# Folding multi-rotor inspection drone

## Who needs it
- We rent drones to crews who inspect power lines, wind turbines and bridges.
- Crews carry the craft to the site by hand. Our depots keep it flying for years.
- We need 20,000 a year.

## What it must do
- Lift a 2.7 kg camera and hover with it for 20 minutes.
- Weigh no more than 6.3 kg ready to fly, without the camera.
- Hold its place in wind of 12 m/s.
- See obstacles on all six sides, and give the pilot a forward view.
- Know its position and heading by satellite.
- Carry position lights for work at dusk.

## Size
- Take off from a clear square of 1.5 m, rotors turning.
- Fold by hand, without tools, to 500 x 400 x 350 mm. Landing legs may come off, and propeller blades are not counted.

## Batteries
- Crews change them by hand, without tools.
- A battery fault must not bring the craft down: it must still hover and land.
- Batteries must pass the UN 38.3 transport tests.

## Surroundings
- Rain, blown sand and dust, -10 to 40 °C.

## What it must fit
- Our cameras hang from a 40 mm twist-lock connector that supplies 13.6 V at 4 A and carries USB.
- Cameras are up to 180 mm tall, and must clear level ground when the craft stands.

## Repair
- A depot must be able to replace an arm or a leg with ordinary hand tools.

The designer's answer:

**1. What the airframe has to carry**

Craft and camera may together weigh 6.3 + 2.7 = 9.0 kg, so each of four rotors lifts 22 N in a hover. I size each for a 45 N peak, twice the hover load, to leave thrust for gusts. On the longer front arm that bends the fold joint with 45 N x 0.312 m = 14 N m. For landing I take 3 g shared by two legs, 132 N each.

**2. Four large rotors, hung under their arms**

Six rotors of equal total disc area would be 435 mm across and would also fit the 1.5 m square. They need six folding arms, drives and harnesses on one short body. I choose four 533 mm propellers, but the craft then cannot survive a lost motor. Near the ground a parachute would open too late, and it would add to a mass already over the limit, so the manual must bar flight above people and moving traffic. Bridges carry both, so this hazard stays open. Question to the buyer: can crews work under that bar, or must I go to six rotors? The closest discs clear by 51 mm, and the swept area is 1,265 x 1,115 mm.

The motors point down. This leaves the top of each arm end free for antennas, and keeps the arm tube out of the fast wash.

**3. Arms that fold past each other**

Front and rear arm axes differ by only 22 mm in height, less than one 24 mm tube, so arms folded level would collide where they cross. I cant the rear hinges 18° and the front ones 4° the other way. The rear arms fold first and rise 76 mm at the motor; the front arms then swing back and sink 21 mm.

A hinge across the arm would put the full 14 N m on its latch. With near-upright hinges, the cheeks of the root take most of it. Only the rear cant turns thrust into folding: 45 N x sin 18° x 0.291 m = 4 N m. Two disc springs give an estimated 1.5 N m of friction, enough to pose an arm but not to fly it, so a lock is essential.

**4. A threaded sleeve as the lock**

A glass-filled nylon sleeve runs on an M30 x 3.5 thread and draws onto an 8° taper on the root. Three turns move it 10.5 mm and free the taper. An O-ring brakes it when locked.

Roots are die-cast aluminium. The swinging knuckles are turned from 7075-T6. Two short hinge pins replace one through-pin, leaving the middle of the axis open for wires.

**5. Carbon arm tubes**

The tube is 24 mm outside and 22 inside, with a section modulus of 399 mm³. At the knuckle the stress is 45 N x 256 mm / 399 mm³ = 29 MPa. An aluminium tube of this size would weigh 50 g against 28 g.

**6. Direct-drive motors and folding blades**

A laden hover takes about 0.73 N m at 3,400 rpm; the motor is rated for 0.85. Its peak of 1.4 N m at 4,700 rpm is 690 W, within the stator's 750 W, and gives 22 N x 1.4 / 0.73 = 42 N, a little under the 45 N that the arms are sized for. No gear is needed. Two 696 bearings carry each shaft.

Blades are moulded in glass-filled nylon. Each turns on a steel spindle with a bronze bush, and a wave washer holds it where it is put.

**7. A moulded tub with one metal strut**

At 20,000 a year, one moulding can replace a bent-metal body with separate brackets. The glass-filled nylon tub includes pack rails, screw bosses and the ribs round the leg sockets. Its floor is 2.5 mm thick and its sides 3 mm. A deck closes it and carries the upper circuit boards.

Front thrust puts 45 N x 296 mm = 13.3 N m on each side wall. A bent aluminium spar joins both front roots, and works with the floor 40 mm below its web: about 330 N of push in one and pull in the other. A web of 1.5 mm would buckle near 350 N if its ends were free to turn, so the spar is 2 mm thick. In its nuts the rear roots' 8 mm screws would end about 0.6 mm short, so the front roots have 10 mm screws.

**8. Two independent batteries**

One large pack would be simpler, but its failure would drop the craft. Two packs stand side by side, each with 12 cells: 12 x 3.85 V x 5.935 Ah = 274 Wh. Each feeds the bus through its own ideal diode. One quarter-turn knob retains both.

**9. Legs that pull out**

Carbon struts, 22 mm outside and 20 inside, splay by 29°. At the strut's top the landing case gives 132 N x 114 mm / 331 mm³ = 45 MPa, or 50 MPa at the 9.9 kg estimated below. A bayonet collar releases each leg.

**10. Eyes, antennas and cooling**

Belly, crown, flanks, tail and nose each have two cameras and an infrared ranger on the same kind of board. Satellite antennas stand on the rear arms, about 660 mm apart, and this spacing gives heading. Radio strips stand in polycarbonate posts and masts. A 40 mm fan draws air through foam filters over the processor's heat sink.

**11. Wires through the fold**

Supply, signal and antenna leads run inside each tube and cross the hinge on its axis, so folding hardly changes their length. Each drive board sits on its motor, which keeps the three phase leads short.

**How the pieces are made**

- Injection moulded: tub, deck, sleeves, leg collars, skid tees and blades in glass-filled nylon; outer covers in polycarbonate; pack cases in flame-retardant PC-ABS. Covers and ribs have draft.
- Die-cast, then machined at the fits: roots, leg sockets, motor mounts, bases and bells.
- Turned: knuckles, shafts, spindles and spacers.
- Stamped: spar, backing plates, propeller hubs and payload plate.
- Die-cut: foam gaskets, pads and filters.
- Bought: carbon tubes, stators, magnets, bearings, cells, cameras, antennas, fan, connectors and fasteners.

**Assembly and service**

1. Fit belly sensor, lamps, spar and backing plates in the tub; screw on roots and leg sockets.
2. Add the payload mount, then the bay wall with its power board.
3. Build each arm with its motor, pin it into its root, and thread the harness before closing the clamp cap.
4. Fit deck, visor, electronics, nose and hood.
5. Add legs, packs, antenna posts and propellers.

A leg comes off by hand. An arm comes off with two hinge pins, but its supply plug is under the deck, so hood, nose, visor and deck must come off too.

**Check against the brief**

- Payload 2.7 kg: thrust is sufficient, 4 x 42 N = 168 N against 97 N at an estimated 9.9 kg; flight to be tested.
- Mass 6.3 kg: **missed**. I estimate 7.2 kg, or 9.9 kg with the camera. Peak thrust is then still about 1.7 times the weight, but a hover takes 0.73 x 1.1 = 0.80 N m of the motor's rated 0.85, so its heating must be tested. No single piece yields 0.9 kg. Question to the buyer: may it weigh more, or hover for less time on smaller packs?
- Hover for 20 minutes: to be tested. At 7 A a motor, 548 Wh / (4 x 7 A x 46.2 V) gives 25 minutes to empty at 9.0 kg, and 25 / 1.1^1.5 = 22 at 9.9 kg, less about one for the boards and a camera drawing its full 13.6 V x 4 A = 54 W; the excess mass leaves about 21 to empty, with hardly any to land on, so the craft must get lighter or its cells hold more.
- Wind, rain, sand and temperature: to be tested. The packs have no heaters, so cold is a risk: the cells' output at -10 °C must decide whether they get them.
- Obstacle sensing and pilot's view: **missed** so far. Cameras are fitted, but the processor, radio and camera-bridge circuits still need memories, clocks and filters, which must be chosen and laid out; function is then to be tested.
- Satellite position and heading: two antennas and a satellite board are fitted; to be tested.
- Position lights: fitted on all four arms; visibility to be tested.
- Take-off square: met, 1,265 x 1,115 mm within 1,500 x 1,500.
- Folded size: met, about 425 x 345 x 280 mm against 500 x 400 x 350, without legs and blades. The case must leave room for the blades.
- Folding and battery change by hand: met, with sleeves, collars and one knob.
- One battery lost: a laden hover at 9.9 kg draws 32 A for the motors, or 32 x 46.2 / 40 = 37 A once the pack has sagged to 40 V, against a 50 A fuse; landing to be tested. For the cells this is 37 / 5.935 = 6.2 C, and their maker must confirm it. A cell fire could reach the other pack, 4 mm away; a barrier must be worked out and tested. Full thrust, 68 A, is not available and could blow that fuse, so the flight board must then hold the four drives together to 44 A, leaving any one free to draw more and right the craft in a gust; it has no such limit yet.
- UN 38.3: to be tested.
- Camera connector: met for size and supply, 40 mm and 13.6 V at 4 A. **Missed** for USB so far: it is wired to the unfinished camera-bridge circuit, and is to be tested once that is complete.
- Camera height: met, 217 mm from connector to ground for cameras of 180 mm.
- Depot repair: met for a leg. **Missed** for an arm: its supply and signal plugs are fitted after the leads pass through the root, which takes soldering or crimping. Plugs that pass root, side wall and, for the rear arms, the 8 mm hole in the bay wall ready fitted must be found, or the openings widened.
- Front spar: its 2 mm web would buckle near 350 N x (2 / 1.5)³ = 830 N if its ends were free to turn, and carries 330 N; to be tested.
- Years of service: not shown. Wear of the lock threads and fatigue of blades and fold joints must be worked out, then tested.
- 20,000 a year: moulding, die-casting and stamping suit it; hand work on the harnesses must still be timed.

**Next**

None of these changes is in the model below yet, and all hold up its release:

1. Complete the processor, radio and camera-bridge circuits.
2. Settle the arm plugs, or the openings that they pass.
3. Settle the mass and the lost motor with the buyer.
4. Give the flight board its 44 A limit.
5. Work out the fire barrier between the packs.

design.py (build123d, millimetres) builds the pieces and their assembly, and ends with product, the parts list, where each made piece names the folder of its shop programs. Its other words: bodies: what moves as one, the first standing still; joins: how the copies of a body hold; joints: a tree, each at 0 in the pose drawn; holds_by: the pair that keeps a setting, or hand, or load; stops: copies that meet at the end of a range; followers: pushed along until they touch; order: each copy with the way it comes from, and how far; show: about six seconds of the product at work; beside: lies by the product; carries: the load of its use; yearly: how many are made in a year; spec: the ratings, loads, sizes and flows of such a product; drives: what moves each axis; tools: tool points with their payload; balances: it walks, flies, swims or balances; harnesses: wires and cables with their ends, holds and runs, cut to length; tolerances: datums, sizes and fits that matter, by piece. Part 1 of 4:

FILE: design.py
"""Folding inspection quadcopter with inverted motors, two packs in its bay and the swap pair standing before it. The nose points to -y."""

from functools import cache
from math import atan2, cos, degrees, pi, radians, sin, sqrt, tan

from build123d import *


X, Y, Z = Vector(1, 0, 0), Vector(0, 1, 0), Vector(0, 0, 1)
SIDES = (1, -1)
WALL = 2  # moulded shells
DRAFT, RIB_DRAFT, DIE_DRAFT = 1.5, 0.55, 2  # degrees
PITCH = {2.5: 0.45, 3: 0.5, 4: 0.7}  # ISO metric coarse
CLEAR = {2.2: 2.7, 2.5: 2.9, 2.9: 3.4, 3: 3.4}
PILOT = {2.2: 1.75, 2.9: 2.3}  # for tapping screws
BOSS_D = {2.2: 5, 2.9: 6}
CLINCH_HOLE = 4.2  # for an M3 self-clinching nut
PCB = 1.6

# Arms: rotor place, sweep from abeam, hinge to rotor, cant of the hinge, fold
FRONT = dict(rotor=(366, -282, 261), sweep=-27, length=312, cant=-4, fold=108)
REAR = dict(rotor=(314, 300, 283), sweep=39, length=291, cant=18, fold=122)
ARMS = [("front right", FRONT, 1), ("front left", FRONT, -1), ("rear right", REAR, 1), ("rear left", REAR, -1)]
SPIN = (-1, 1, 1, -1)  # 1: anticlockwise from above
ROTOR_ANGLES = (-52, 52, 92, 76)
BLADE_ANGLES = ((0, 0), (0, 0), (28, -24), (-63, 64))
TUBE_D, TUBE_BORE = 24, 22

# Fold joint, along the arm from its pivot
ROOT_D, ROOT_H, ROOT_BASE, ROOT_END, ROOT_FLANK = 38, 36.6, 41, 20, 28
CONE_D, CONE_END, CONE_ANGLE = 34, 28.5, 8  # the taper on which the sleeve draws tight
TONGUE_D, TONGUE_FLATS, TONGUE_TAIL, TONGUE_SLOT = 27, 22.6, 7, 11
SLOT_BACK, SLOT_END, RELIEF_FROM, FLATS_TO = 7, 29, 25, 31
LOCK_D, LOCK_PITCH, LOCK_FROM, LOCK_TO, LOCK_TURNS = 30, 3.5, 31, 50, 3  # M30 coarse
TUBE_START, SPIGOT_D, SPIGOT_L, KNUCKLE_BORE, BORE_FROM = 56, 21.8, 35, 19, 22
SLEEVE_FROM, SLEEVE_RING, SLEEVE_THREAD, SLEEVE_TO, SLEEVE_D = 21, 32, 47, 56, 36
PIN_D, PIN_L, PIN_SUNK, PIN_THREAD, PIN_THREAD_L, PIN_PRESS = 6, 10, 1.5, 4, 4, 0.02
DISC_SPRING = (12.5, 6.2, 0.7, 0.78)  # DIN 2093 A 12.5: outside, inside, thickness and fitted height, at 650 N
BUSH_D, BUSH_L, SHIM_D, SHIM_T, CHEEK_GAP = 8, 6, 14, 0.5, 23.7
CHEEK_FACE, SPOT_FACE = TONGUE_FLATS / 2 - PIN_SUNK + PIN_L - 2 * DISC_SPRING[3], 14
LOCK_RING, SLEEVE_LIP, LIP_BORE, RING_GROOVE = (25, 3), 1.4, 26.2, 30.4  # an O-ring, squeezed by a sixth, brakes the sleeve
TUBE_PIN, TUBE_PIN_HOLE, TUBE_PIN_AT, PEG_D, PEG_X = (2, 4), 1.95, 8, 3, -32  # pin and peg set the motor's axis upright
FRONT_BOLTS, REAR_BOLTS = [(x, y) for x in (-11, 14) for y in (-7, 7)], [(-12.5, -8.5), (-12.5, 0.5), (14, -8.5), (14, 5.5)]  # in the fork's floor
SEAT_AHEAD, BOLT_SEAT, BOLT_WELL, PLATE_T = 4.5, 2.3, 6.4, 1.5
ROOT_PLATE, PLATE_WINDOW, ROOT_CORE = (38, 30, 4, (1, -1)), (14, 10, 4.9, (4.5, 0)), (-22.5, 7.2, 13.5)
SPAR_Y, SPAR_W, SPAR_T, SPAR_TOP, SPAR_CORNER, SPAR_WINDOW = -132, 38, 2, 280, 3, (24, 14, 5, (0, -3))
DOWEL_D, DOWEL_L, ROOT_DOWELS = 3, 2, [(0, s * 15.5) for s in SIDES]
CABLE_WAY, PLUG_X, PLUG_T, PLUG_HOLE, PLUG_SLIT = 12, -14, 6, 5.4, 0.9
CLIP_X, CLIP_Y, CLIP_Z, CLIP_L, CLIP_H = 42, 56, 290, 8, 4.6

# Pod, from where the arm's axis meets the motor's; x points outboard
MOTOR_D, DISH_TOP, DISH_RIM = 67, -18, -31
SADDLE_FROM, SADDLE_W, SADDLE_BORE, CAP_TO, CLAMP_EAR = -46, 29, TUBE_D + 0.08, 11, 7
SNOUT_D, SNOUT_TO, WELL_W, COAX_WAY = 15, 21, 11.4, 3.6  # the closed way for the wires
CLAMP_SCREWS = [(x, s * 16) for x in (-39, -15) for s in SIDES]
MOTOR_SCREWS = [(x, s * 24) for x in (-12, 12) for s in SIDES]
LUG_FROM, LUG_TO, LUG_W, LUG_H, POST_SCREW_X = 16, 30.4, 20.6, 12, (22.6, 27.6)
POST_X, POST_L, POST_W, POST_R, POST_TOP, POST_WALL = 27, 31, 24, 6, 82, 1.6
RADOME_X, RADOME_D, RADOME_TOP, BRIM_D, BRIM_Z = 21, 50, 76, 58, 39
LAMP_X, LAMP_H = 34.3, 38
GUIDE, GUIDE_FROM, GUIDE_Z = (9, 4, 1), 29.4, -27.3  # the navigation lamp's light guide

BASE_T, BASE_BOSS, BASE_SPIGOT = 2.5, 3, 62.6
BEARING_ID, BEARING_OD, BEARING_W, BEARING_Z = 6, 15, 5, (-39, -50)  # 696
BEARING_SEAT = BEARING_OD + 0.03  # room for retaining compound
STATOR_D, STATOR_BORE, STATOR_TOP, STATOR_H, SLOTS, COIL_H = 60, 20, -39, 9, 24, 2.5
MAGNET_ID, MAGNET_H, POLES = 60.8, 10, 28
RING_ID, RING_TOP, RING_BOTTOM = 64.4, -35, -53
BELL_FACE, HUB_FACE, SHAFT_END = -56.5, -59.5, -61.5
SHAFT_D, SHAFT_PRESS = BEARING_ID - 0.01, 0.03  # slides in the bearings, tight in the bell
DRIVE_D, DRIVE_Z, DRIVE_SCREWS, DRIVE_PAD = 58, -29.5, [(0, 24), (0, -24)], (10, 34, 2)
PHASE_AT, BUS_AT, WIRE_PITCH, LEAD_HOLE = (-23, 0), (15, 0), 6, 1.8
BASE_RECESS, BASE_RECESS_DEPTH = (14, 22, 3), 0.6

# Propeller: radius, chord, thickness and blade angle
PROP_D, PROP_PITCH, BLADE_PIVOT, BLADE_FOLD = 533, 254, 16, 108
BLADE_EYE, BLADE_BUSH, BLADE_ROOT_W, BLADE_ROOT_T = 24, 9, 18, 5
CAMBER, TRAILING_EDGE = 0.045, 0.85  # four-digit NACA sections, with a trailing edge that a mould fills
AEROFOILS = [(34, 17, 4.6, 0), (48, 24, 4.8, 9), (66, 39, 4.8, 19), (88, 47, 4.6, 21), (120, 46, 4, None), (160, 40, 3.2, None), (200, 32, 2.6, None), (235, 23, 2, None), (256, 15, 1.7, None), (PROP_D / 2, 7, 1.4, None)]
HUB_T, HUB_PCD, HUB_HOLE, HUB_R = 2, 23, 3.2, 6
HUB_CORNERS = [(BLADE_PIVOT + 11, 0), (0, HUB_PCD / 2 + 7.5), (-BLADE_PIVOT - 11, 0), (0, -HUB_PCD / 2 - 7.5)]
SPINDLE_D, SPINDLE_BORE, SLIP_T, BLADE_SPRING = 5, 3.1, 1, (13, 5.2, 0.2, 0.8)  # wave washer: outside, inside, strip and fitted height
SPINDLE_L = SLIP_T + BLADE_ROOT_T + BLADE_SPRING[3]

# Body
HALF_W, BELLY, WAIST, CROWN, TAIL_TOP = 70, 238, 335, 428, 404
NOSE_Y, NOSE_FLAT, NOSE_CHAMFER, NOSE_R, SEAM_Y = -160, 38, 24, 12, -134
TAIL_Y, SLOPE_Y = 136, 0
SEAM_GAP, SHOULDER_TOP, SHOULDER_END, SHOULDER_X = 2, 286, 14, 95
VISOR_Y, VISOR_CHIN, VISOR_BROW, EYE_Z, VISOR_PANEL = -176, 356, 400, 379, (64, 32, 4)
GRILLE_SLOTS, GRILLE_PITCH, GRILLE_W = 9, 6.8, 3.4
NOSE_SCREW_X, NOSE_SCREW_Z, NOSE_BOSS_Y = 42, 320, -144
VISOR_SCREW_Z, VISOR_BOSS_Y, TAB_Y, TAB_T = 397, -155, -139, 3
FLOOR_T, SIDE_T, DECK_T = 2.5, 3, 2
FLOOR, FRAME_LIP, FRAME_FRONT, HOOD_FRONT = BELLY + FLOOR_T, BELLY + 28, NOSE_Y + 3, SEAM_Y + SEAM_GAP
GASKET_FOOT, GASKET_EDGES, GASKET_T = SHOULDER_TOP + 2, (-0.8, 3.6), 3  # closed-cell foam, squeezed by a third
OUTLET_Y, OUTLET_Z, OUTLET_SLOTS, FILTER = 86, EYE_Z - 6, 8, (66, 39, 2)
PANEL_THREAD, PANEL_NUT = (12, 0.75), (14, 2)  # M12 fine; across flats and thickness
DECK_SCREW_Y, DECK_SCREW_Z, HOOD_SCREW_Y, HOOD_SCREW_Z = (-112, -26, 16, 90, 120), 328, (-96, 84), 341
DECK_LUG_L, DECK_LUG_W, TAB_W, GUSSET_T = 7.8, 6.4, 12, 2.4
STIFFENER_Z, PORTAL_W, PORTAL_T, PORTAL_DEPTH = 294, 58, 2.3, 9
SIDE_RIB_Y = (-82, -38, 28, 74, 130)
DRAIN_D, DRAINS = 4, [(s * 64, -152) for s in SIDES]  # in the floor's front corners, lowest in forward flight
CABLE_OPENINGS, COAX_HOLES, COAX_HOLE = [(s * 56, -58) for s in SIDES], [(s * 61, 48) for s in SIDES], 4.5

# Legs: the strut's axis runs from the body's side down to the skid
LEG_Y, LEG_SPLAY, SKID_X, FOOT_D, FOOT_L = -5, 29, 209, 22, 34
STRUT_D, STRUT_BORE, SKID_D, SKID_L = 22, 20, 16, 360
LEG_L = (SKID_X - HALF_W) / sin(radians(LEG_SPLAY))
LEG_TOP = FOOT_D / 2 + LEG_L * cos(radians(LEG_SPLAY))
SOCKET_D, SOCKET_BORE, SOCKET_L, SOCKET_TOP, SOCKET_T = 26, 20, 50, 25, 5
LEG_BOLTS, LEG_BOLT_Z, LEG_WINDOW = (41, 34), 263, (26, 22, 5, (0, 0))
LEG_PLATE = (LEG_BOLTS[0] + 11, 2 * (LEG_BOLT_Z - FLOOR) - 0.2, 4, (0, 0))
KEY_D, KEY_L, KEY_AT, PLUG_L, PLUG_FLANGE = 4, 32, 43, 28, 2
COLLAR_BORE, COLLAR_TOP, COLLAR_LIP, COLLAR_TURN = 27.6, 36, 53.2, 45
TEE_L, TEE_H, TEE_WALL = 56, 44, 2.5

# Packs: x across, y along, z through the thickness
PACK_W, PACK_L, PACK_T, PACK_EDGE, PACK_WALL = 88, 168, 54, 4, 2
PANEL_W, PANEL_TOP, PANEL_DEPTH, PACK_RIBS, RIB_TOP = 70, 148, 0.6, 11, 78
CROSS_RIBS, LABEL_SEAT, PACK_BAND = (8, 15, 22), (62, 52, 2, (0, 117)), 157
CELL_W, CELL_L, CELL_T, TAB_PITCH, FOAM_T = 68, 78, 7, 22, 3
STACK_GAP, ROW_GAP = (PACK_T - 2 * PACK_WALL - 6 * CELL_T) / 3, (PACK_L - 2 * PACK_WALL - 2 * CELL_L) / 3  # three pads let a stack swell by 8%
CELL_ROWS = [PACK_L / 2 - s * (CELL_L + ROW_GAP) / 2 for s in SIDES]
CELL_LAYERS = [(k - 2.5) * CELL_T + STACK_GAP * (k // 3 - 0.5) for k in range(6)]
TRAY, TRAY_X, THERMISTOR = (PACK_T - 2 * PACK_WALL - 0.4, 160, 1.2), -29.7, (0.5, 3.6, 25)
TRAY_RIB_Y, CELL_GLUE = (7, 18, 63), 0.05
CELL_X = TRAY_X + TRAY[2] + CELL_GLUE + CELL_W / 2
PACK_KEY, PACK_KEY_FROM, RAIL_PITCH = (3, 2.2), 10, 36  # width and height of the rib that keys a pack
PACK_BOARD, PACK_BOARD_X, TAB_SLOT, BLADE_BLOCK = (44, 162), -39.4, (1, 16.4), (30, 14, 8)
BAY_X, BAY_Y, BAY_Z, PACK_PLAY, PLUG_GAP = 29, -18, 288, 0.15, 0.5
BAY_WALL_Y, BAY_WALL_T, BAY_GROMMET, BAY_GROMMET_X, PLUG_SEAL = BAY_Y - 2, 1.5, (8, 5), 61, 3.5
SWAP_PACKS = [((-78, -395), -6), ((148, -372), 2)]  # place and turn
RETAINER_Z, RETAINER_W, RETAINER_L, RETAINER_T = 347, 28, 34, 6
RETAINER_ROOF, RETAINER_RAMP, RETAINER_PLAY, RETAINER_BOSS, DETENT_R = 2.6, 1, 0.25, 11, 8.5
DETENT_D, DETENT_L, DETENT_BALL, DETENT_GAP, DETENT_BORE, DIMPLE_D = 6, 15, 5, 0.4, 6.26, 4

POWER_BOARD, CORE_BOARD, FLIGHT_BOARD, RTK_BOARD = (108, 80, -62), (96, 90, -69), (84, 56, 16), (70, 44, 78)
POWER_Z, HEAD_Z, BOARD_INSET = BAY_Z + PACK_BOARD_X + PCB + BLADE_BLOCK[2], WAIST + 6, 5
POWER_SCREWS, PLUG_Y = [(s * 49, y) for s in SIDES for y in (-35, 24)], BAY_Y - PLUG_GAP - POWER_BOARD[2] - BLADE_BLOCK[1] / 2
BASELINE, RANGER_X, RANGER = 104, 23, (8, 15, 10.5)
SENSOR_BOARD, SENSOR_DEPTH, SENSOR_SCREW_X, BRACKET_SCREW_X, LENS_HOOD_D = (118, 22), 9, 13, 37, 15
BRACKET, RANGER_HOOD, SEAL_T, SEAL_GAP = (124, 26, 4), (13.4, 20.4, 2), 1, 0.7
EYE_GLASS, RANGER_GLASS, GLASS_T, HOOD_H = 12, (11, 18), 0.7, 3
FRONT_SENSOR_Y, SENSOR_SPACER, PILOT_CAMERA, PILOT_Y = -150, 10, 14, -170
LAMP_BOARD, LAMP_PITCH, LAMP_SCREW_X, LAMP_STAND, LENS_D = (54, 18), 20, 22.5, 6, 11
TOP_SENSOR_Y, TOP_LAMP, PORTS = -68, (28, -96), [(-28, -106), (-28, -86)]
BELLY_SENSOR_Y, BELLY_LAMP_Y, SIDE_SENSOR_Y = -140, -112, -20
SOC, SOC_H, PAD_T, PAD_SQUEEZE = 21, 1.8, 1, 0.2
SINK_W, SINK_L, SINK_BASE, SINK_H, SINK_SCREW_X = 70, 46, 3, 18, 30.5
FAN, FAN_T, FAN_PITCH, FAN_BORE, FAN_HUB = 40, 10, 32, 37.4, 21
IMU, IMU_PAD = (26, 26, 12), 4
PAYLOAD_Y, PAYLOAD_PLATE, PAYLOAD_HOLE, PAYLOAD_SLOT, PAYLOAD_SLOT_Y = 36, (56, 76, 8), 16, (22, 9, 4), 28
DAMPER, DAMPER_PITCH, PORT_D, PORT_H, PORT_PCD = 10, (40, 60), 40, 9, 30
BELLY_GROMMET, BELLY_GROMMET_Y = (9, 4), -40
SINK_Z = HEAD_Z + PCB + SOC_H + PAD_T - PAD_SQUEEZE

# Sockets on the boards, and the pin order of each kind of cable
ARM_SOCKETS = [((s * 36, -34), (s * 23, -35)) for s in SIDES] + [((s * 48, -6), (s * 47, 9)) for s in SIDES]
CAMERA_SOCKETS = [(42, -20), (14, -38), (42, 16), (-42, 16), (0, 38), (0, -38), (-14, -38), (-42, -20), (-30, -28)]  # belly, crown, flanks, tail, nose, pilot, expansion, payload
LINK_SOCKETS = [(s * 32, y) for y in (-39, 39) for s in SIDES]
PHASES = ["PHASE_U", "PHASE_V", "PHASE_W"]
ARM_PINS = ["GND", "PWM", "TELEMETRY"]
FLIGHT_PINS = ["+5V", "GND", "PWM1", "PWM2", "PWM3", "PWM4", "TELEMETRY", "SDA1", "SCL1", "SDA2", "SCL2", "PORT_TX", "PORT_RX"]
CORE_PINS = ["+5V"] * 4 + ["GND"] * 4 + ["BEACON", "AUX"]
PAYLOAD_PINS = ["+13V6"] * 2 + ["GND"] * 2 + ["PORT_TX", "PORT_RX"]
LAMP_PINS = ["+5V", "GND", "BEACON", "AUX"]
USB_PINS = ["+5V", "GND", "DP", "DM"]
IMU_PINS = ["+5V", "GND", "SCK", "MOSI", "MISO", "CS"]
RTK_PINS = ["+5V", "GND", "RTK_TX", "RTK_RX", "HEADING", "PPS"]
LINK_PINS = ["GND", "LINK_TX", "LINK_RX"]
BUTTON_PINS = ["BUTTON", "GND"]


def branch(net, name):
    """The net of one of several like outlets."""
    return f"{net}_{name}"


def fused(pins, name):
    """A pin order whose 5 V comes from a fused branch."""
    return [branch(net, name) if net == "+5V" else net for net in pins]


# Sketches and features that many pieces use

def oblong(w, h, r=0, *centres):
    with BuildSketch() as sketch:
        with Locations(*(centres or [(0, 0)])):
            RectangleRounded(w, h, r) if r else Rectangle(w, h)
    return sketch.sketch


def disc(d, *centres):
    with BuildSketch() as sketch:
        with Locations(*(centres or [(0, 0)])):
            Circle(d / 2)
    return sketch.sketch


def outline(points, r=0):
    turn = sum(a[0] * b[1] - b[0] * a[1] for a, b in zip(points, points[1:] + points[:1]))
    with BuildSketch() as sketch:
        Polygon(*(points if turn > 0 else points[::-1]), align=None)
        if r:
            fillet(sketch.vertices(), r)
    return sketch.sketch


def symmetric(half):
    return half + [(-x, y) for x, y in half[::-1]]


def corners(w, h, y=0):
    return [(s * w / 2, y + t * h / 2) for s in SIDES for t in SIDES]


def level(z):
    return Plane.XY.offset(z)


def across(y):
    """The plane of x and z at y; it faces the nose."""
    return Plane.XZ.offset(-y)


def pad(plane, sketch, height, draft=0, mode=Mode.ADD):
    """Extrudes a sketch from a plane; draft narrows it away from the plane."""
    with BuildPart() as prism:
        extrude(sketch, abs(height), taper=draft)
    add(plane.location * (prism.part if height > 0 else prism.part.mirror(Plane.XY)), mode=mode)


def pocket(plane, sketch, depth, draft=0):
    pad(plane, sketch, depth, draft, Mode.SUBTRACT)


def bosses(points, way, d, length, draft=0, mode=Mode.ADD):
    with Locations(*[Plane(p, z_dir=way) for p in points]):
        foot = (Align.CENTER, Align.CENTER, Align.MIN)
        if draft:
            Cone(d / 2, max(d / 2 - length * tan(radians(draft)), 0), length, align=foot, mode=mode)
        else:
            Cylinder(d / 2, length, align=foot, mode=mode)


def holes(points, way, d, depth, draft=0):
    bosses(points, way, d, depth, draft, Mode.SUBTRACT)


def tapped(points, way, d, depth):
    """Blind threads, with the tap drill two pitches deeper."""
    holes(points, way, d, depth)
    drilled(points, way, d - PITCH[d], depth + 2 * PITCH[d])


def drilled(points, way, d, depth):
    holes(points, way, d, depth)
    holes([Vector(p) + way * depth for p in points], way, d, 0.301 * d, 59)


def turned(profile, axis=Axis.Z, mode=Mode.ADD):
    """Revolves (radius, place along the axis) about Z or X."""
    face = Plane.XZ * outline(profile) if axis == Axis.Z else outline([(x, r) for r, x in profile])
    revolve(face, axis, mode=mode)


def faceted(facets, radius, inset):
    """A body bounded by facets (point, outward normal) and their mirror images, with all edges rounded."""
    with BuildPart() as form:
        with Locations((0, 0, WAIST)):
            Box(500, 500, 500)
        for point, normal in facets:
            for s in SIDES if normal[0] else (1,):
                facet = Plane((s * point[0], *point[1:]), z_dir=(s * normal[0], *normal[1:]))
                split(bisect_by=facet.offset(-radius), keep=Keep.BOTTOM)
        offset(amount=radius - inset, kind=Kind.ARC)
    return form.part


def make_ring(outside, bore, length):
    with BuildPart() as ring:
        with BuildSketch():
            Circle(outside / 2)
            Circle(bore / 2, mode=Mode.SUBTRACT)
        extrude(amount=length)
    return ring.part


def make_slab(w, h, t, r=0):
    with BuildPart() as slab:
        extrude(oblong(w, h, r), t)
    return slab.part


# Skeleton

def hinge_plane(arm, side):
    """Origin on the pivot, x along the open arm, y toward the side that it folds to."""
    sweep, cant = radians(arm["sweep"]), radians(arm["cant"])
    along = Vector(side * cos(sweep), sin(sweep), 0)
    inward = Vector(side * abs(sin(sweep)), -cos(sweep) * (1 if sweep > 0 else -1), 0)
    x, y, z = arm["rotor"]
    return Plane(Vector(side * x, y, z) - along * arm["length"], along, along.cross(inward * cos(cant) + Z * sin(cant)))


def on_axis(hinge, x):
    """Where an arm's axis crosses the plane x."""
    return hinge.origin + hinge.x_dir * ((x - hinge.origin.X) / hinge.x_dir.X)


def seat_plane(hinge, side):
    """The middle of a root's bolt pattern on the frame's side, facing out."""
    middle = on_axis(hinge, side * (HALF_W + SEAT_AHEAD))
    return Plane((side * HALF_W, middle.Y, middle.Z), hinge.z_dir.cross(X * side), X * side)


def inner_side(z):
    """x of the frame's drafted inner face."""
    return HALF_W - SIDE_T + (z - FLOOR) * tan(radians(RIB_DRAFT))


def behind(seat):
    """The frame's inner face behind a seat, facing in."""
    side = round(seat.z_dir.X)
    normal = Vector(-side, 0, tan(radians(RIB_DRAFT))).normalized()
    return Plane((side * inner_side(seat.origin.Z), seat.origin.Y, seat.origin.Z), seat.x_dir - normal * seat.x_dir.dot(normal), normal)


def spot(plane, x=0, y=0, z=0):
    return plane.origin + plane.x_dir * x + plane.y_dir * y + plane.z_dir * z


def lean(z):
    """How far the hood's drafted walls have come in at z."""
    return (z - WAIST) * tan(radians(DRAFT))


def root_bolts(k):
    """A root's four screws, on its seat."""
    return [(x, y * ARMS[k][2]) for x, y in (FRONT_BOLTS if k < 2 else REAR_BOLTS)]


def pack_draft(z):
    """How far a pack's drafted sides have come in at z from its seam."""
    return z * tan(radians(1))


def board_screws(board):
    return corners(board[0] - 2 * BOARD_INSET, board[1] - 2 * BOARD_INSET)


HINGES = [hinge_plane(arm, side) for _, arm, side in ARMS]
SEATS = [seat_plane(hinge, side) for hinge, (_, _, side) in zip(HINGES, ARMS)]
PODS = [Plane(spot(hinge, arm["length"]), hinge.x_dir, Z) for hinge, (_, arm, _) in zip(HINGES, ARMS)]
LEGS = [Plane((s * HALF_W, LEG_Y, LEG_TOP), Y * s, (-s * sin(radians(LEG_SPLAY)), 0, cos(radians(LEG_SPLAY)))) for s in SIDES]
LEG_SEATS = [Plane((s * HALF_W, LEG_Y, LEG_BOLT_Z), Y * s, X * s) for s in SIDES]
PACKS = [Plane((s * BAY_X, BAY_Y, BAY_Z), Z, -X) for s in SIDES]
PACKS += [Plane(at, X.rotate(Axis.Z, turn), -Y.rotate(Axis.Z, turn)) for at, turn in SWAP_PACKS]
SENSORS = [  # on the inside of belly, crown, both flanks and tail, facing out
    Plane((0, BELLY_SENSOR_Y, FLOOR), X, -Z),
    Plane((0, TOP_SENSOR_Y, CROWN - WALL), -Y, Z),
    *[Plane((s * (HALF_W - WALL - lean(EYE_Z)), SIDE_SENSOR_Y, EYE_Z), Y * s, (s, 0, tan(radians(DRAFT)))) for s in SIDES],
    Plane((0, TAIL_Y - WALL - lean(EYE_Z), EYE_Z), -X, (0, 1, tan(radians(DRAFT)))),
]
FRONT_SENSOR = Plane((0, FRONT_SENSOR_Y - SENSOR_DEPTH, EYE_Z), X, -Y)
LAMPS = [Plane((0, BELLY_LAMP_Y, FLOOR), X, -Z), Plane((*TOP_LAMP, CROWN - WALL), Y, Z)]
CLIPS = [Plane(on_axis(hinge, s * CLIP_X), -Z, hinge.x_dir) for s, hinge in zip(SIDES, HINGES)]  # x toward the foot
CLIPS += [Plane((s * (inner_side(CLIP_Z) - CLIP_H), CLIP_Y, CLIP_Z), (s, 0, -tan(radians(RIB_DRAFT))), Y) for s in SIDES]
RETAINER = Plane((0, BAY_Y + PACK_L - pack_draft(BAY_X - RETAINER_W / 2 + RETAINER_RAMP), RETAINER_Z), -X, Y)
RAILS, RAIL_SPAN = [(s * BAY_X + t * RAIL_PITCH / 2, (BAY_Y + TAIL_Y) / 2) for s in SIDES for t in SIDES], PACK_W - 2 * pack_draft(RAIL_PITCH / 2)
PLUG_WINDOWS = [(s * BAY_X, POWER_Z - BLADE_BLOCK[2] / 2) for s in SIDES]


# Body

def sensor_windows(plane, way, wall):
    """Openings in a shell for one sensor bracket: two eyes, the ranger and two screws."""
    outside = Plane(plane.origin + way * (wall + 0.5), plane.x_dir, way)
    pocket(outside, disc(LENS_HOOD_D + 0.7, *[(s * BASELINE / 2, 0) for s in SIDES]), -wall - 1, 1)
    pocket(outside, oblong(RANGER_HOOD[0] + 0.7, RANGER_HOOD[1] + 0.7, 2.3, (RANGER_X, 0)), -wall - 1, 1)
    pocket(outside, disc(CLEAR[2.2], *[(s * BRACKET_SCREW_X, 0) for s in SIDES]), -wall - 1)


def lamp_seat(plane, wall):
    """Two lens holes and two bosses for a lamp board."""
    pocket(plane, disc(LENS_D + 0.3, *[(s * LAMP_PITCH / 2, 0) for s in SIDES]), wall)
    screw_bosses([spot(plane, s * LAMP_SCREW_X, 0, -LAMP_STAND) for s in SIDES], plane.z_dir, LAMP_STAND, 2.2)


def screw_bosses(tops, way, height, screw=2.9, sunk=0):
    """Bosses for tapping screws, cored from their tops down to the wall, or sunk into it."""
    bosses(tops, way, BOSS_D[screw], height + 0.3, -RIB_DRAFT)
    holes(tops, way, PILOT[screw], height + sunk, RIB_DRAFT)


def frame_room():
    with BuildPart() as room:
        pad(level(FLOOR), oblong(2 * (HALF_W - SIDE_T), 400, 2, (0, FRAME_FRONT + FLOOR_T + 200)), 160, -RIB_DRAFT)
    return room.part


def key_way(x):
    """Two rails that centre a pack's key, with a stop at their end and a sill at their mouth that bars a pack turned round."""
    gap, stop, mouth, rib = PACK_KEY[0] / 2 + 0.08, BAY_Y + PACK_KEY_FROM - PACK_PLAY, TAIL_Y - 2.4, 1.8
    inner = [(gap + 1, mouth), (gap, mouth - 14), (gap, stop)]
    outer = [(gap + rib, stop - 2.4), (gap + rib, mouth - 14), (gap + 1 + rib, mouth - rib), (RAIL_PITCH / 2 + 4, mouth - rib), (RAIL_PITCH / 2 + 4, mouth)]
    pad(Plane((x, 0, FLOOR)), outline(symmetric(inner) + symmetric(outer[::-1])[::-1]), BAY_Z - PACK_W / 2 - FLOOR - 0.3, 1)


def make_centre_frame():
    """The open tub that carries arms, legs and packs."""
    step = SHOULDER_TOP - 5
    with BuildPart() as frame:
        flank = [(FRAME_FRONT + 0.5, BELLY), (TAIL_Y + 1, BELLY), (TAIL_Y, WAIST), (HOOD_FRONT, WAIST), (HOOD_FRONT, step), (FRAME_FRONT + 11, step), (FRAME_FRONT, FRAME_LIP)]
        pad(Plane.YZ.offset(-HALF_W), outline(flank), 2 * HALF_W)
        fillet(frame.edges().filter_by(Axis.Y).group_by(Axis.Z)[0], 1.5)
        add(frame_room(), mode=Mode.SUBTRACT)
        # bay: spine, foot of the bay wall, rails and guide ribs
        pad(level(FLOOR), oblong(3.2, TAIL_Y - 2 - BAY_WALL_Y, 1, (0, (TAIL_Y - 2 + BAY_WALL_Y) / 2)), 64, RIB_DRAFT)
        pad(level(FLOOR), oblong(116, 1.8, 0.6, (0, BAY_WALL_Y - BAY_WALL_T - 0.9)), 9, RIB_DRAFT)
        pad(level(FLOOR), oblong(1.8, TAIL_Y - BAY_Y - 4, 0.6, *RAILS), BAY_Z - RAIL_SPAN / 2 - FLOOR, 1)
        for s in SIDES:
            key_way(s * BAY_X - PACK_KEY[0] / 2)
        guide = BAY_X + PACK_T / 2 + 0.4
        for y in SIDE_RIB_Y:
            top = WAIST - DECK_T if y in (SIDE_RIB_Y[0], SIDE_RIB_Y[-1]) else REAR["rotor"][2] - 8
            for s in SIDES:
                root = 1 + 2 * (top - FLOOR) * tan(radians(RIB_DRAFT))
                pad(level(FLOOR), oblong(HALF_W - 0.6 - guide, root, 0, (s * (HALF_W - 0.6 + guide) / 2, y)), top - FLOOR, RIB_DRAFT)
        screw_bosses([(x, y + POWER_BOARD[2], POWER_Z) for x, y in POWER_SCREWS], -Z, POWER_Z - FLOOR)
        for clip in CLIPS[:2]:  # hollow pedestals under the front cable clips
            top = Plane(clip.origin - Z * CLIP_H, clip.z_dir, Z)
            pad(top, oblong(CLIP_L, 10, 1.5), FLOOR - top.origin.Z, -1)
            pocket(top, oblong(CLIP_L - 3, 7, 0.6), FLOOR - top.origin.Z, 1)
        sensor_windows(SENSORS[0], -Z, FLOOR_T)
        lamp_seat(LAMPS[0], FLOOR_T)
        pocket(level(BELLY), disc(CLEAR[3], *corners(*DAMPER_PITCH, PAYLOAD_Y)), FLOOR_T)
        pocket(level(BELLY), disc(BELLY_GROMMET[0], (0, BELLY_GROMMET_Y)), FLOOR_T)
        pocket(level(BELLY), disc(DRAIN_D, *DRAINS), FLOOR_T, 1)
        for s, leg in zip(SIDES, LEG_SEATS):
            side = Plane.YZ.offset(s * HALF_W)
            pad(side, oblong(172, 1.8, 0.6, (-18, STIFFENER_Z)), s * 2.4, 3)  # stiffeners between the roots
            pad(side, oblong(1.8, 50, 0.6, *[(y, STIFFENER_Z - 25) for y in (-100, -68, 64)]), s * 2, 3)
            # a portal of deep ribs takes the leg's moment to floor and deck
            pad(side, oblong(PORTAL_T, WAIST - BELLY - 4, 0.6, *[(LEG_Y + t * PORTAL_W / 2, (WAIST + BELLY) / 2) for t in SIDES]), s * PORTAL_DEPTH, 1)
            pad(side, oblong(PORTAL_W, PORTAL_T, 0.6, (LEG_Y, STIFFENER_Z)), s * PORTAL_DEPTH, 1)
            pocket(side, oblong(40, 16, 5, (50, 311)), -s * SIDE_T, 1)  # cooling window beside the pack
            pocket(side, disc(CLEAR[2.9], *[(y, DECK_SCREW_Z) for y in DECK_SCREW_Y]), -s * SIDE_T)
            pocket(leg, disc(CLEAR[3], *corners(*LEG_BOLTS)), -SIDE_T)
        for k, (seat, hinge) in enumerate(zip(SEATS, HINGES)):
            pocket(seat, disc(CLEAR[3], *root_bolts(k)), -SIDE_T)
            pad(seat, disc(DOWEL_D - 0.1, *ROOT_DOWELS), DOWEL_L, 2)
            way = seat.to_local_coords(on_axis(hinge, seat.z_dir.X * (HALF_W - 1)))
            pocket(seat, oblong(CABLE_WAY + 1, CABLE_WAY - 3, 4.4, (way.X, way.Y)), -SIDE_T, 1)
    return frame.part


DETENT_NOSE = RETAINER_T - RETAINER_ROOF - DETENT_GAP
DECK_HALF = inner_side(WAIST - DECK_T) - 0.1
DECK_LUGS = [  # places, screw height, outer face, root
    (DECK_SCREW_Y, DECK_SCREW_Z, inner_side(DECK_SCREW_Z) - 0.05, WAIST - DECK_T),
    (HOOD_SCREW_Y, HOOD_SCREW_Z, HALF_W - WALL - lean(HOOD_SCREW_Z) - 0.1, WAIST),
]


def make_deck():
    """Closes the bay and carries the head's boards."""
    with BuildPart() as deck:
        pad(level(WAIST - DECK_T), outline(symmetric([(52, TAB_Y), (DECK_HALF, SEAM_Y + 8), (DECK_HALF, TAIL_Y - 0.2)]), 2), DECK_T)
        pocket(level(WAIST), oblong(14, 34, 5, *CABLE_OPENINGS), -DECK_T)
        pocket(level(WAIST), disc(COAX_HOLE, *COAX_HOLES), -DECK_T)
        # underneath: ribs that hold the packs down, and one that backs the bay wall
        pad(level(WAIST - DECK_T), oblong(1.4, TAIL_Y - BAY_Y - 4, 0.5, *RAILS), BAY_Z + RAIL_SPAN / 2 + PACK_PLAY - WAIST + DECK_T, 3)
        pad(level(WAIST - DECK_T), oblong(104, 1.4, 0.5, (0, BAY_WALL_Y - BAY_WALL_T - 0.7)), -3, 6)
        pad(level(WAIST), oblong(1.4, 250, 0.5, *[(s * 18, -4) for s in SIDES]), 3, 1)
        pad(level(WAIST), oblong(124, 1.4, 0.5, *[(0, y) for y in (-122, -18, 108)]), 3.4, 1)
        screw_bosses([(x, y + board[2], HEAD_Z) for board in (CORE_BOARD, FLIGHT_BOARD, RTK_BOARD) for x, y in board_screws(board)], -Z, HEAD_Z - WAIST, sunk=0.8)
        screw_bosses([(s * SINK_SCREW_X, CORE_BOARD[2], SINK_Z) for s in SIDES], -Z, SINK_Z - WAIST)
        for s in SIDES:
            for ys, z, face, start in DECK_LUGS:
                height = z - start + (3.5 if z > start else -3.5)
                pad(level(start), oblong(DECK_LUG_L, DECK_LUG_W, 1, *[(s * (face - DECK_LUG_L / 2), y) for y in ys]), height, RIB_DRAFT)
                holes([(s * face, y, z) for y in ys], X * -s, PILOT[2.9], DECK_LUG_L + 0.4, RIB_DRAFT)
            # front tabs for nose and visor
            x = s * NOSE_SCREW_X
            tab = oblong(TAB_W, TAB_T, 0, (x, TAB_Y + TAB_T / 2))
            pad(level(WAIST), tab, VISOR_SCREW_Z + 5 - WAIST, RIB_DRAFT)
            pad(level(WAIST - DECK_T), tab, NOSE_SCREW_Z - 5 - WAIST + DECK_T, RIB_DRAFT)
            gussets = [x + t * (TAB_W - GUSSET_T) / 2 for t in SIDES]
            pad(level(WAIST), oblong(GUSSET_T, 11, 0, *[(g, TAB_Y + 7) for g in gussets]), VISOR_SCREW_Z - WAIST, RIB_DRAFT)
            pad(level(WAIST - DECK_T), oblong(1.5, 52, 0, *[(g, TAB_Y + 27.5) for g in gussets]), -9, RIB_DRAFT)
            for y, z in ((NOSE_BOSS_Y, NOSE_SCREW_Z), (VISOR_BOSS_Y, VISOR_SCREW_Z)):
                bosses([(x, y, z)], Y, 7, TAB_Y - y + 1, -1)
            holes([(x, NOSE_BOSS_Y, NOSE_SCREW_Z)], Y, PILOT[2.9], 8, RIB_DRAFT)
            holes([(x, VISOR_BOSS_Y, VISOR_SCREW_Z)], Y, CLEAR[2.9] + 0.2, 20, RIB_DRAFT)
        # tail tab with the retainer's pivot and detent
        reach = RETAINER.origin.Y - (TAIL_Y - 6)
        pad(level(WAIST), oblong(30, 3.4, 0, (0, TAIL_Y - 6)), 27.5, RIB_DRAFT)
        pad(level(WAIST), oblong(2, 14, 0, *[(s * 10, TAIL_Y - 13) for s in SIDES]), 20, RIB_DRAFT)
        pad(RETAINER, oblong(RETAINER_BOSS, RETAINER_BOSS + DETENT_R, 5, (0, DETENT_R / 2)), -reach, -RIB_DRAFT)
        pocket(RETAINER, disc(4.9), -8)
        pocket(RETAINER, disc(4.5), -reach, RIB_DRAFT)
        pocket(RETAINER, disc(DETENT_BORE, (0, DETENT_R)), DETENT_NOSE - DETENT_L, RIB_DRAFT)  # the plunger is bonded in, on a shoulder
        pocket(RETAINER, disc(DETENT_D - 1.2, (0, DETENT_R)), -reach, RIB_DRAFT)
    return deck.part


ROOF_EDGE = ((HALF_W - 14, HOOD_FRONT, CROWN), (5, 0, 6))
SLOPE = (CROWN - TAIL_TOP) / (TAIL_Y - SLOPE_Y)


@cache
def hood_form(inset):
    t = tan(radians(DRAFT))
    return faceted([
        ((HALF_W, 0, WAIST), (1, 0, t)), ((0, TAIL_Y, WAIST), (0, 1, t)), ((0, 0, CROWN), (0, 0, 1)), ((0, SLOPE_Y, CROWN), (0, SLOPE, 1)),
        ROOF_EDGE, ((HALF_W - 14, SLOPE_Y + 12, CROWN), (5, 6 * SLOPE, 6)),
        ((0, HOOD_FRONT - 60, 0), (0, -1, 0)), ((0, 0, WAIST - 60), (0, 0, -1))], 6, inset)


def make_hood():
    with BuildPart() as hood:
        add(hood_form(0))
        add(hood_form(WALL), mode=Mode.SUBTRACT)
        split(bisect_by=level(WAIST))
        split(bisect_by=across(HOOD_FRONT), keep=Keep.BOTTOM)
        for plane, way in zip(SENSORS[1:], (Z, X, -X, Y)):  # side and tail windows
            sensor_windows(plane, way, WALL)
        lamp_seat(LAMPS[1], WALL)
        pocket(level(CROWN), disc(PANEL_THREAD[0] + 0.2, *PORTS), -WALL)
        pocket(across(TAIL_Y), oblong(RETAINER_BOSS + 1, 2 * (RETAINER_Z + DETENT_R - WAIST) + RETAINER_BOSS + 1, 5.4, (0, WAIST)), 4, 1)  # passes the retainer's pivot
        for s in SIDES:
            side = Plane.YZ.offset(s * HALF_W)
            pocket(side, disc(CLEAR[2.9], *[(y, HOOD_SCREW_Z) for y in HOOD_SCREW_Y]), -s * 3)
            pocket(side, oblong(GRILLE_W, 28, 1.5, *[(OUTLET_Y + (k - (OUTLET_SLOTS - 1) / 2) * GRILLE_PITCH, OUTLET_Z) for k in range(OUTLET_SLOTS)]), -s * 4, 1)  # air outlets
    return hood.part


VISOR_FACE, VISOR_SLOPE = [((0, VISOR_Y, VISOR_BROW), normal) for normal in ((0, -20, -1), (0, -7, 10))]


@cache
def visor_form(inset):
    corner = (NOSE_FLAT - 1, VISOR_Y, VISOR_BROW)
    return faceted([
        VISOR_FACE, (corner, (11, -17, -1)), ((HALF_W - lean(EYE_Z), SEAM_Y, EYE_Z), (1, -0.1, tan(radians(DRAFT)))),
        VISOR_SLOPE, (corner, (5, -8, 11)), ((0, SEAM_Y, CROWN), (0, -1, 10)), ((HALF_W - 14, SEAM_Y, CROWN), (5, -1, 6)),
        ((0, NOSE_Y, VISOR_CHIN), (0, -1, -20)), ((NOSE_FLAT, NOSE_Y, VISOR_CHIN), (6, -1, -20)), ((0, SEAM_Y + 20, 0), (0, 1, 0))], 4, inset)


EYES = [Vector(s * BASELINE / 2, FRONT_SENSOR_Y - 10.2, EYE_Z) for s in SIDES]  # the seats of the cover glasses
RANGER_MOUTH = FRONT_SENSOR_Y - RANGER[2] - 0.2


def visor_tunnels(grow):
    """The flared ways in front of the eyes and the ranger."""
    with BuildPart() as tunnels:
        bosses([eye + Y * grow for eye in EYES], -Y, EYE_GLASS + 0.2 + 1.2 * grow, 24, -28)
        pad(across(RANGER_MOUTH + grow), oblong(*[side + 0.2 + 2 * grow for side in RANGER_GLASS], 1 + grow, (RANGER_X, EYE_Z)), 24, -4)
    return tunnels.part


def make_visor():
    with BuildPart() as inside:
        add(visor_tunnels(1.4))
        screw_bosses([(s * NOSE_SCREW_X, VISOR_BOSS_Y, VISOR_SCREW_Z) for s in SIDES], -Y, 22)
        screw_bosses([(s * SENSOR_SCREW_X, FRONT_SENSOR_Y - SENSOR_SPACER, EYE_Z) for s in SIDES], -Y, 20, 2.2)
        pad(across(PILOT_Y + 7), oblong(PILOT_CAMERA + 2.6, PILOT_CAMERA + 2.6, 2, (0, EYE_Z)), 14, -1)
        add(visor_form(WALL / 2), mode=Mode.INTERSECT)
    with BuildPart() as visor:
        add(visor_form(0))
        add(visor_form(WALL), mode=Mode.SUBTRACT)
        split(bisect_by=across(SEAM_Y))
        pocket(across(SEAM_Y), oblong(2 * NOSE_SCREW_X + 14, 24, 0, (0, VISOR_CHIN)), SEAM_Y - TAB_Y + 1, 1)  # passes the deck's tabs
        add(inside.part)
        add(visor_tunnels(0), mode=Mode.SUBTRACT)
        holes(EYES, Y, 9, 1.4)
        pocket(across(RANGER_MOUTH), oblong(RANGER[0] + 0.6, RANGER[1] + 0.6, 1, (RANGER_X, EYE_Z)), -1.4)
        pocket(Plane(VISOR_FACE[0], X, VISOR_FACE[1]), oblong(*VISOR_PANEL, (0, EYE_Z - VISOR_BROW)), -0.5, 15)
        pocket(across(PILOT_Y), oblong(PILOT_CAMERA + 0.1, PILOT_CAMERA + 0.1, 1, (0, EYE_Z)), -8, -RIB_DRAFT)
        holes([(0, PILOT_Y, EYE_Z)], -Y, 10.4, 8, -25)
        pocket(across(VISOR_Y), oblong(GRILLE_W + 0.8, 14, 1.6, *[((k - GRILLE_SLOTS // 2) * GRILLE_PITCH, VISOR_BROW + 14) for k in range(GRILLE_SLOTS)]), -38, RIB_DRAFT)
        pocket(across(VISOR_Y - 1), oblong(25, 3, 1.2, *[(s * 15, VISOR_BROW + 2.6) for s in SIDES]), -14, 1)
    return visor.part


@cache
def nose_form(inset):
    """The chamfered prow and the two shoulders that run out over the front roots."""
    run = NOSE_CHAMFER / (HALF_W - NOSE_FLAT)
    front, back, slant = NOSE_Y + inset, SEAM_Y + 30, inset * sqrt(1 + run * run)
    with BuildSketch() as shoulder:
        add(outline([(front, BELLY - 40), (back, BELLY - 40), (back, SHOULDER_TOP + 2 - inset), (front, SHOULDER_TOP - 1.5 - inset)]))
        fillet(shoulder.vertices().group_by(Axis.X)[0].sort_by(Axis.Y)[-1], NOSE_R - inset)
    with BuildSketch() as plan:
        add(outline(symmetric([(NOSE_FLAT + (inset - slant) / run, front), (NOSE_FLAT + (back - 15 - NOSE_Y - slant) / run, back - 15)])))
        fillet(plan.vertices().group_by(Axis.Y)[0], NOSE_R + 4 - inset)
    with BuildPart() as form:
        extrude(Plane.YZ.offset(-HALF_W - 2) * shoulder.sketch, 2 * HALF_W + 4)
        for s, hinge in zip(SIDES, HINGES):
            extrude(Plane.YZ.offset(s * (HALF_W + 2)) * shoulder.sketch, 90, dir=hinge.x_dir)
        pad(level(BELLY - 30), plan.sketch, 220)
    return form.part


NOSE_SCREWS = [Vector(s * NOSE_SCREW_X, NOSE_BOSS_Y, NOSE_SCREW_Z) for s in SIDES]


def make_nose():
    with BuildPart() as room:
        add(nose_form(WALL))
        holes(NOSE_SCREWS, -Y, 9.6, 20, -DRAFT)
    with BuildPart() as nose:
        add(nose_form(0))
        add(room.part, mode=Mode.SUBTRACT)
        pad(across(SEAM_Y), oblong(300, EYE_Z - BELLY, 0, (0, (EYE_Z + BELLY) / 2)), 80, mode=Mode.INTERSECT)
        for s, hinge in zip(SIDES, HINGES):
            split(bisect_by=Plane(spot(hinge, SHOULDER_END), z_dir=hinge.x_dir), keep=Keep.BOTTOM)
            split(bisect_by=Plane((s * SHOULDER_X, SEAM_Y, 0), z_dir=(s, -tan(radians(DRAFT)), 0)), keep=Keep.BOTTOM)
        add(visor_form(-0.2), mode=Mode.SUBTRACT)
        split(bisect_by=level(VISOR_CHIN + 8), keep=Keep.BOTTOM)
        holes([p - Y * WALL for p in NOSE_SCREWS], -Y, 6.6, 20, -DRAFT)
        holes(NOSE_SCREWS, -Y, CLEAR[2.9], WALL)
    return nose.part


def gasket_line(inset):
    return symmetric([(HALF_W + 0.4 - inset, GASKET_FOOT), (HALF_W - 1.8 - inset, CROWN - 10 - inset / 2), (HALF_W - 14 - inset / 3, CROWN - inset)])


def make_nose_gasket():
    with BuildPart() as gasket:
        with BuildSketch():
            with BuildLine():
                for inset in GASKET_EDGES:
                    FilletPolyline(*gasket_line(inset), radius=6 - inset)
                for end in (0, -1):
                    Line(*[gasket_line(inset)[end] for inset in GASKET_EDGES])
            make_face()
        extrude(amount=GASKET_T, dir=Z)
    return gasket.part


def make_air_filter():
    """Open-cell foam that keeps sand and spray out of grille and outlets."""
    return make_slab(*FILTER, 3)


EYE_PAIR, BRACKET_SCREWS = [[(s * x, 0) for s in SIDES] for x in (BASELINE / 2, BRACKET_SCREW_X)]


def make_sensor_bracket():
    """Keeps a stereo pair rigid behind a shell, whose inner face is z = 0."""
    (w, h, r), skin = BRACKET, 1.6
    face, inside, glass = level(-SEAL_GAP), level(-SEAL_GAP - skin), level(HOOD_H - GLASS_T)
    with BuildPart() as bracket:
        pad(level(-5.5), oblong(*BRACKET), 5.5 - SEAL_GAP, 1)
        pocket(level(-5.5), oblong(w - 2 * skin, h - 2 * skin, r - skin), 5.5 - SEAL_GAP - skin, 1)
        pad(face, disc(LENS_HOOD_D, *EYE_PAIR), HOOD_H + SEAL_GAP, 1)
        pad(face, oblong(*RANGER_HOOD, (RANGER_X, 0)), HOOD_H + SEAL_GAP, 1)
        pocket(inside, disc(9.4, *EYE_PAIR), 6, -3)
        pocket(inside, oblong(RANGER[0] + 0.6, RANGER[1] + 0.6, 1, (RANGER_X, 0)), 6, -1)
        pocket(glass, disc(EYE_GLASS + 0.2, *EYE_PAIR), GLASS_T)
        pocket(glass, oblong(RANGER_GLASS[0] + 0.2, RANGER_GLASS[1] + 0.2, 1, (RANGER_X, 0)), GLASS_T)
        screw_bosses([(s * SENSOR_SCREW_X, 0, -SENSOR_DEPTH) for s in SIDES], Z, SENSOR_DEPTH - SEAL_GAP - skin, 2.2)
        bosses([(*p, -SENSOR_DEPTH) for p in BRACKET_SCREWS], Z, BOSS_D[2.2], SENSOR_DEPTH - SEAL_GAP - 1, -RIB_DRAFT)
        pad(face, disc(BOSS_D[2.2], *BRACKET_SCREWS), SEAL_GAP, 3)  # these set the gasket's squeeze
        holes([(*p, -SENSOR_DEPTH) for p in BRACKET_SCREWS], Z, PILOT[2.2] + 0.1, SENSOR_DEPTH, RIB_DRAFT)
    return bracket.part


def make_sensor_gasket():
    """Closed-cell foam between a bracket and its shell."""
    with BuildPart() as gasket:
        with BuildSketch():
            RectangleRounded(*BRACKET)
            add([disc(LENS_HOOD_D, *EYE_PAIR), oblong(*RANGER_HOOD, (RANGER_X, 0)), disc(BOSS_D[2.2], *BRACKET_SCREWS)], mode=Mode.SUBTRACT)
        extrude(amount=SEAL_T)
    return gasket.part


def make_lamp_lens():
    r = LENS_D / 2
    with BuildPart() as lens:
        turned([(0, 4.4), (r - 0.2, 4.4), (r, 0), (r + 2, 0), (r + 2, -1.2), (r - 1.2, -1.2), (r - 1.4, 3.2), (0, 3.2)])
        fillet(lens.edges().filter_by(GeomType.CIRCLE).sort_by(Axis.Z)[-1], 1.5)
    return lens.part


def retainer_plan(inset=0):
    r = RETAINER_W / 2
    return oblong(RETAINER_W - 2 * inset, RETAINER_L + r - 2 * inset, r - 1 - inset, (0, (r - RETAINER_L) / 2))


def make_retainer():
    """Wing knob that pushes both packs home on its ramped rim."""
    roof, beside = level(RETAINER_T - RETAINER_ROOF), -DETENT_D / 2 - 0.75
    with BuildPart() as knob:
        pad(level(RETAINER_RAMP), retainer_plan(), RETAINER_T - RETAINER_RAMP, DRAFT)
        fillet(knob.edges().group_by(Axis.Z)[-1], 2)
        pad(level(RETAINER_RAMP), retainer_plan(), -RETAINER_RAMP, 45)
        pocket(Plane.XY, retainer_plan(WALL + 0.2), RETAINER_T - RETAINER_ROOF, DRAFT)
        pad(roof, disc(10), RETAINER_ROOF + RETAINER_PLAY - RETAINER_T, 1)
        pad(roof, oblong(1.4, 10, 0, (beside, 7)), -2.8, RIB_DRAFT)  # stop when shut
        pad(roof, oblong(10, 1.4, 0, (7, beside)), -2.8, RIB_DRAFT)  # stop when open
        holes([spot(roof, 0, DETENT_R), spot(roof, DETENT_R, 0)], Z, DIMPLE_D, 1.2, 45)
        pad(level(RETAINER_T), oblong(3, 22, 1.2, (0, -19)), 9, 2)  # finger grip
        pocket(level(RETAINER_T), disc(9.6), -0.05)
        pocket(Plane.XY, disc(5.25), RETAINER_T, RIB_DRAFT)
    return knob.part


def bay_wall_outline():
    """Its lower edges stand in by the leg plates' thickness."""
    step, top = LEG_BOLT_Z + LEG_PLATE[1] / 2 + 0.2, WAIST - DECK_T
    return symmetric([(inner_side(z) - inset - 0.1, z) for z, inset in ((FLOOR, PLATE_T), (step, PLATE_T), (step, 0), (top, 0))])

def make_bay_wall():
    """Parts the open bay from the dry room of the power board, bedded in sealant."""
    with BuildPart() as wall:
        with BuildSketch():
            add(outline(bay_wall_outline()))
            add(oblong(BLADE_BLOCK[0] + 1, BLADE_BLOCK[2] + 1, 1, *PLUG_WINDOWS), mode=Mode.SUBTRACT)
            add(disc(BAY_GROMMET[0], *[(s * BAY_GROMMET_X, CLIP_Z) for s in SIDES]), mode=Mode.SUBTRACT)
        extrude(amount=BAY_WALL_T)
    return wall.part


def make_plug_gasket():
    """Soft closed-cell foam that seals a blade plug to its pack, and presses the pack back on the retainer."""
    with BuildPart() as gasket:
        with BuildSketch():
            RectangleRounded(BLADE_BLOCK[0] + 2 * PLUG_SEAL, BLADE_BLOCK[2] + 2 * PLUG_SEAL, 2)
            Rectangle(BLADE_BLOCK[0], BLADE_BLOCK[2], mode=Mode.SUBTRACT)
        extrude(amount=FOAM_T)
    return gasket.part


def make_backing_plate(blank=ROOT_PLATE, window=PLATE_WINDOW, bolts=REAR_BOLTS):
    """Carries four clinch nuts, and spreads their load on the frame's wall."""
    with BuildPart() as plate:
        with BuildSketch():
            add(oblong(*blank))
            add([oblong(*window), disc(CLINCH_HOLE, *bolts)], mode=Mode.SUBTRACT)
        extrude(amount=PLATE_T)
    return plate.part


def make_leg_plate():
    return make_backing_plate(LEG_PLATE, LEG_WINDOW, corners(*LEG_BOLTS))


def make_front_spar():
    """Backs both front roots and struts their upper edges apart, so that their moments meet in it and the floor."""
    with BuildPart() as spar:
        with BuildSketch(across(SPAR_Y + SPAR_W / 2)):
            for inset, mode in ((0, Mode.ADD), (SPAR_T, Mode.SUBTRACT)):
                add(outline(symmetric([(inner_side(z) - inset, z) for z in (BELLY - 10 + inset, SPAR_TOP - inset)]), 2 * SPAR_T - inset), mode=mode)
        extrude(amount=SPAR_W)
        split(bisect_by=level(FLOOR))
        fillet(spar.edges().filter_by(Axis.X).group_by(Axis.Z)[0], SPAR_CORNER)
        pocket(Plane((0, SPAR_Y, SPAR_TOP)), oblong(*SPAR_WINDOW), -SPAR_T)
        for seat in SEATS[:2]:
            pocket(seat, oblong(*PLATE_WINDOW), -2 * SIDE_T)
            pocket(seat, disc(CLINCH_HOLE, *FRONT_BOLTS), -2 * SIDE_T)
    return spar.part


PORT_SCREWS = [(PORT_PCD / 2 * cos(radians(a)), PORT_PCD / 2 * sin(radians(a))) for a in (90, 210, 330)]


def make_payload_plate():
    """Hangs on four dampers and carries the camera port."""
    with BuildPart() as plate:
        with BuildSketch():
            RectangleRounded(*PAYLOAD_PLATE)
            Circle(PAYLOAD_HOLE / 2, mode=Mode.SUBTRACT)
            add(oblong(*PAYLOAD_SLOT, *[(0, s * PAYLOAD_SLOT_Y) for s in SIDES]), mode=Mode.SUBTRACT)
            add(disc(CLEAR[3], *corners(*DAMPER_PITCH), *PORT_SCREWS), mode=Mode.SUBTRACT)
        extrude(amount=HUB_T)
    return plate.part


def sink_section():
    """Extruded comb; the two thick fins take the fan's screws."""
    fins = sorted([(s * FAN_PITCH / 2, 5.4) for s in SIDES] + [(x, 1.4) for x in (-23.5, -9.4, -4.7, 0, 4.7, 9.4, 23.5)], reverse=True)
    teeth = [p for x, t in fins for p in ((x + t / 2, SINK_BASE), (x + t / 2, SINK_H), (x - t / 2, SINK_H), (x - t / 2, SINK_BASE))]
    return [(-SINK_W / 2, 0), (SINK_W / 2, 0), (SINK_W / 2, SINK_BASE), *teeth, (-SINK_W / 2, SINK_BASE)]


def make_heat_sink():
    with BuildPart() as sink:
        pad(across(SINK_L / 2), outline(sink_section()), SINK_L)
        holes([(s * SINK_SCREW_X, 0, 0) for s in SIDES], Z, CLEAR[2.9], SINK_BASE)
        tapped([(x, y, SINK_H) for x, y in corners(FAN_PITCH, FAN_PITCH)], -Z, 3, 8)
    return sink.part


# Fold joint

def root_cuts(k):
    """In a root's own frame: its seat on the body, and the flank that clears the folded sleeve."""
    fold = radians(ARMS[k][1]["fold"])
    folded = Vector(cos(fold), sin(fold), 0)
    return Plane(HINGES[k].location.inverse() * SEATS[k].location), Plane(folded * ROOT_FLANK, z_dir=-folded)


def slot_floor(k):
    """The plane on which the folded tongue lies; x runs along it."""
    fold = radians(ARMS[k][1]["fold"])
    up = Vector(sin(fold), -cos(fold), 0)
    return Plane(up * -(sqrt(TONGUE_D ** 2 - TONGUE_SLOT ** 2) / 2 + 0.05), (cos(fold), sin(fold), 0), up)


def root_slot(k):
    """The room that the tongue swings in: its back stops the open arm, its floor the folded one."""
    r, gap, flare = TONGUE_D / 2 + 0.05, CHEEK_GAP / 2, tan(radians(RIB_DRAFT))
    with BuildPart() as slot:
        loft([Plane.YZ.offset(x) * oblong(40, 2 * gap + 1, corner, (20.2 - r, 0)) for x, corner in ((-16, 0.6), (ROOT_END, gap + 0.3))])
        bosses([X * -90], X, 2 * r, 180)
        pad(Plane.YZ.offset(-90), oblong(80, 2 * r + 2, 0, (40, 0)), 180)
        pad(Plane.YZ.offset(-90), outline([(-20, -gap + 20 * flare), (80, -gap - 80 * flare), (80, gap + 80 * flare), (-20, gap - 20 * flare)]), 180, mode=Mode.INTERSECT)
        split(bisect_by=slot_floor(k))
    return slot.part


def root_window(k):
    """Passes the harness through the foot; a rear root's thick corner is cored beside it."""
    with BuildPart() as window:
        bosses([X * -6], -X, CABLE_WAY, 60, -1)
        if k > 1:
            bosses([(*ROOT_CORE[:2], ROOT_CORE[2] * ARMS[k][2])], -X, 4.6, 30, -DIE_DRAFT)
    return window.part


def spring_seat(s):
    """The flat recess in a cheek, under a hinge pin's head."""
    with BuildPart() as recess:
        bosses([Z * s * CHEEK_FACE], Z * s, SPOT_FACE, 30, -5)
    return recess.part


def root_casting(k):
    with BuildPart() as root:
        loft([Plane.YZ.offset(x) * oblong(w, h, r) for x, w, h, r in ((-50, ROOT_BASE + 0.8, ROOT_H + 1.4, 9), (-8, ROOT_BASE - 1.2, ROOT_H + 0.6, 9), (ROOT_END, ROOT_D, ROOT_H, 17.6))], ruled=True)
        bosses([X * ROOT_END], X, CONE_D, CONE_END - ROOT_END, CONE_ANGLE)
        for cut in root_cuts(k):
            split(bisect_by=cut)
        for room in (root_slot(k), root_window(k), *map(spring_seat, SIDES)):
            add(room, mode=Mode.SUBTRACT)
    return root.part


def make_hinge_root(k):
    seat = root_cuts(k)[0]
    with BuildPart() as root:
        add(root_casting(k))
        holes([Z * -ROOT_BASE], Z, BUSH_D, 2 * ROOT_BASE)
        holes([spot(seat, *p) for p in root_bolts(k)], seat.z_dir, CLEAR[3], BOLT_SEAT)
        holes([spot(seat, *p, BOLT_SEAT) for p in root_bolts(k)], seat.z_dir, BOLT_WELL, ROOT_BASE)
        drilled([spot(seat, *p) for p in ROOT_DOWELS], seat.z_dir, DOWEL_D, DOWEL_L + 0.5)
    return root.part


LOCK_CORE = LOCK_D / 2 - 2.3
TONGUE = [(TONGUE_D / 2 - 3, -TONGUE_TAIL), (TONGUE_D / 2 - 0.6, -3), (TONGUE_D / 2, 1)]
LOCK = [(TONGUE_D / 2, RELIEF_FROM), (LOCK_CORE, RELIEF_FROM), (LOCK_CORE, LOCK_FROM), (TONGUE_D / 2, LOCK_FROM), (LOCK_D / 2, LOCK_FROM + 1.5)]
SHANK = [(LOCK_D / 2, LOCK_TO - 2.3), (LOCK_CORE, LOCK_TO), (LOCK_CORE, TUBE_START - 1.5), (TUBE_D / 2, TUBE_START), (SPIGOT_D / 2, TUBE_START), (SPIGOT_D / 2, TUBE_START + SPIGOT_L - 0.6), (SPIGOT_D / 2 - 0.6, TUBE_START + SPIGOT_L)]
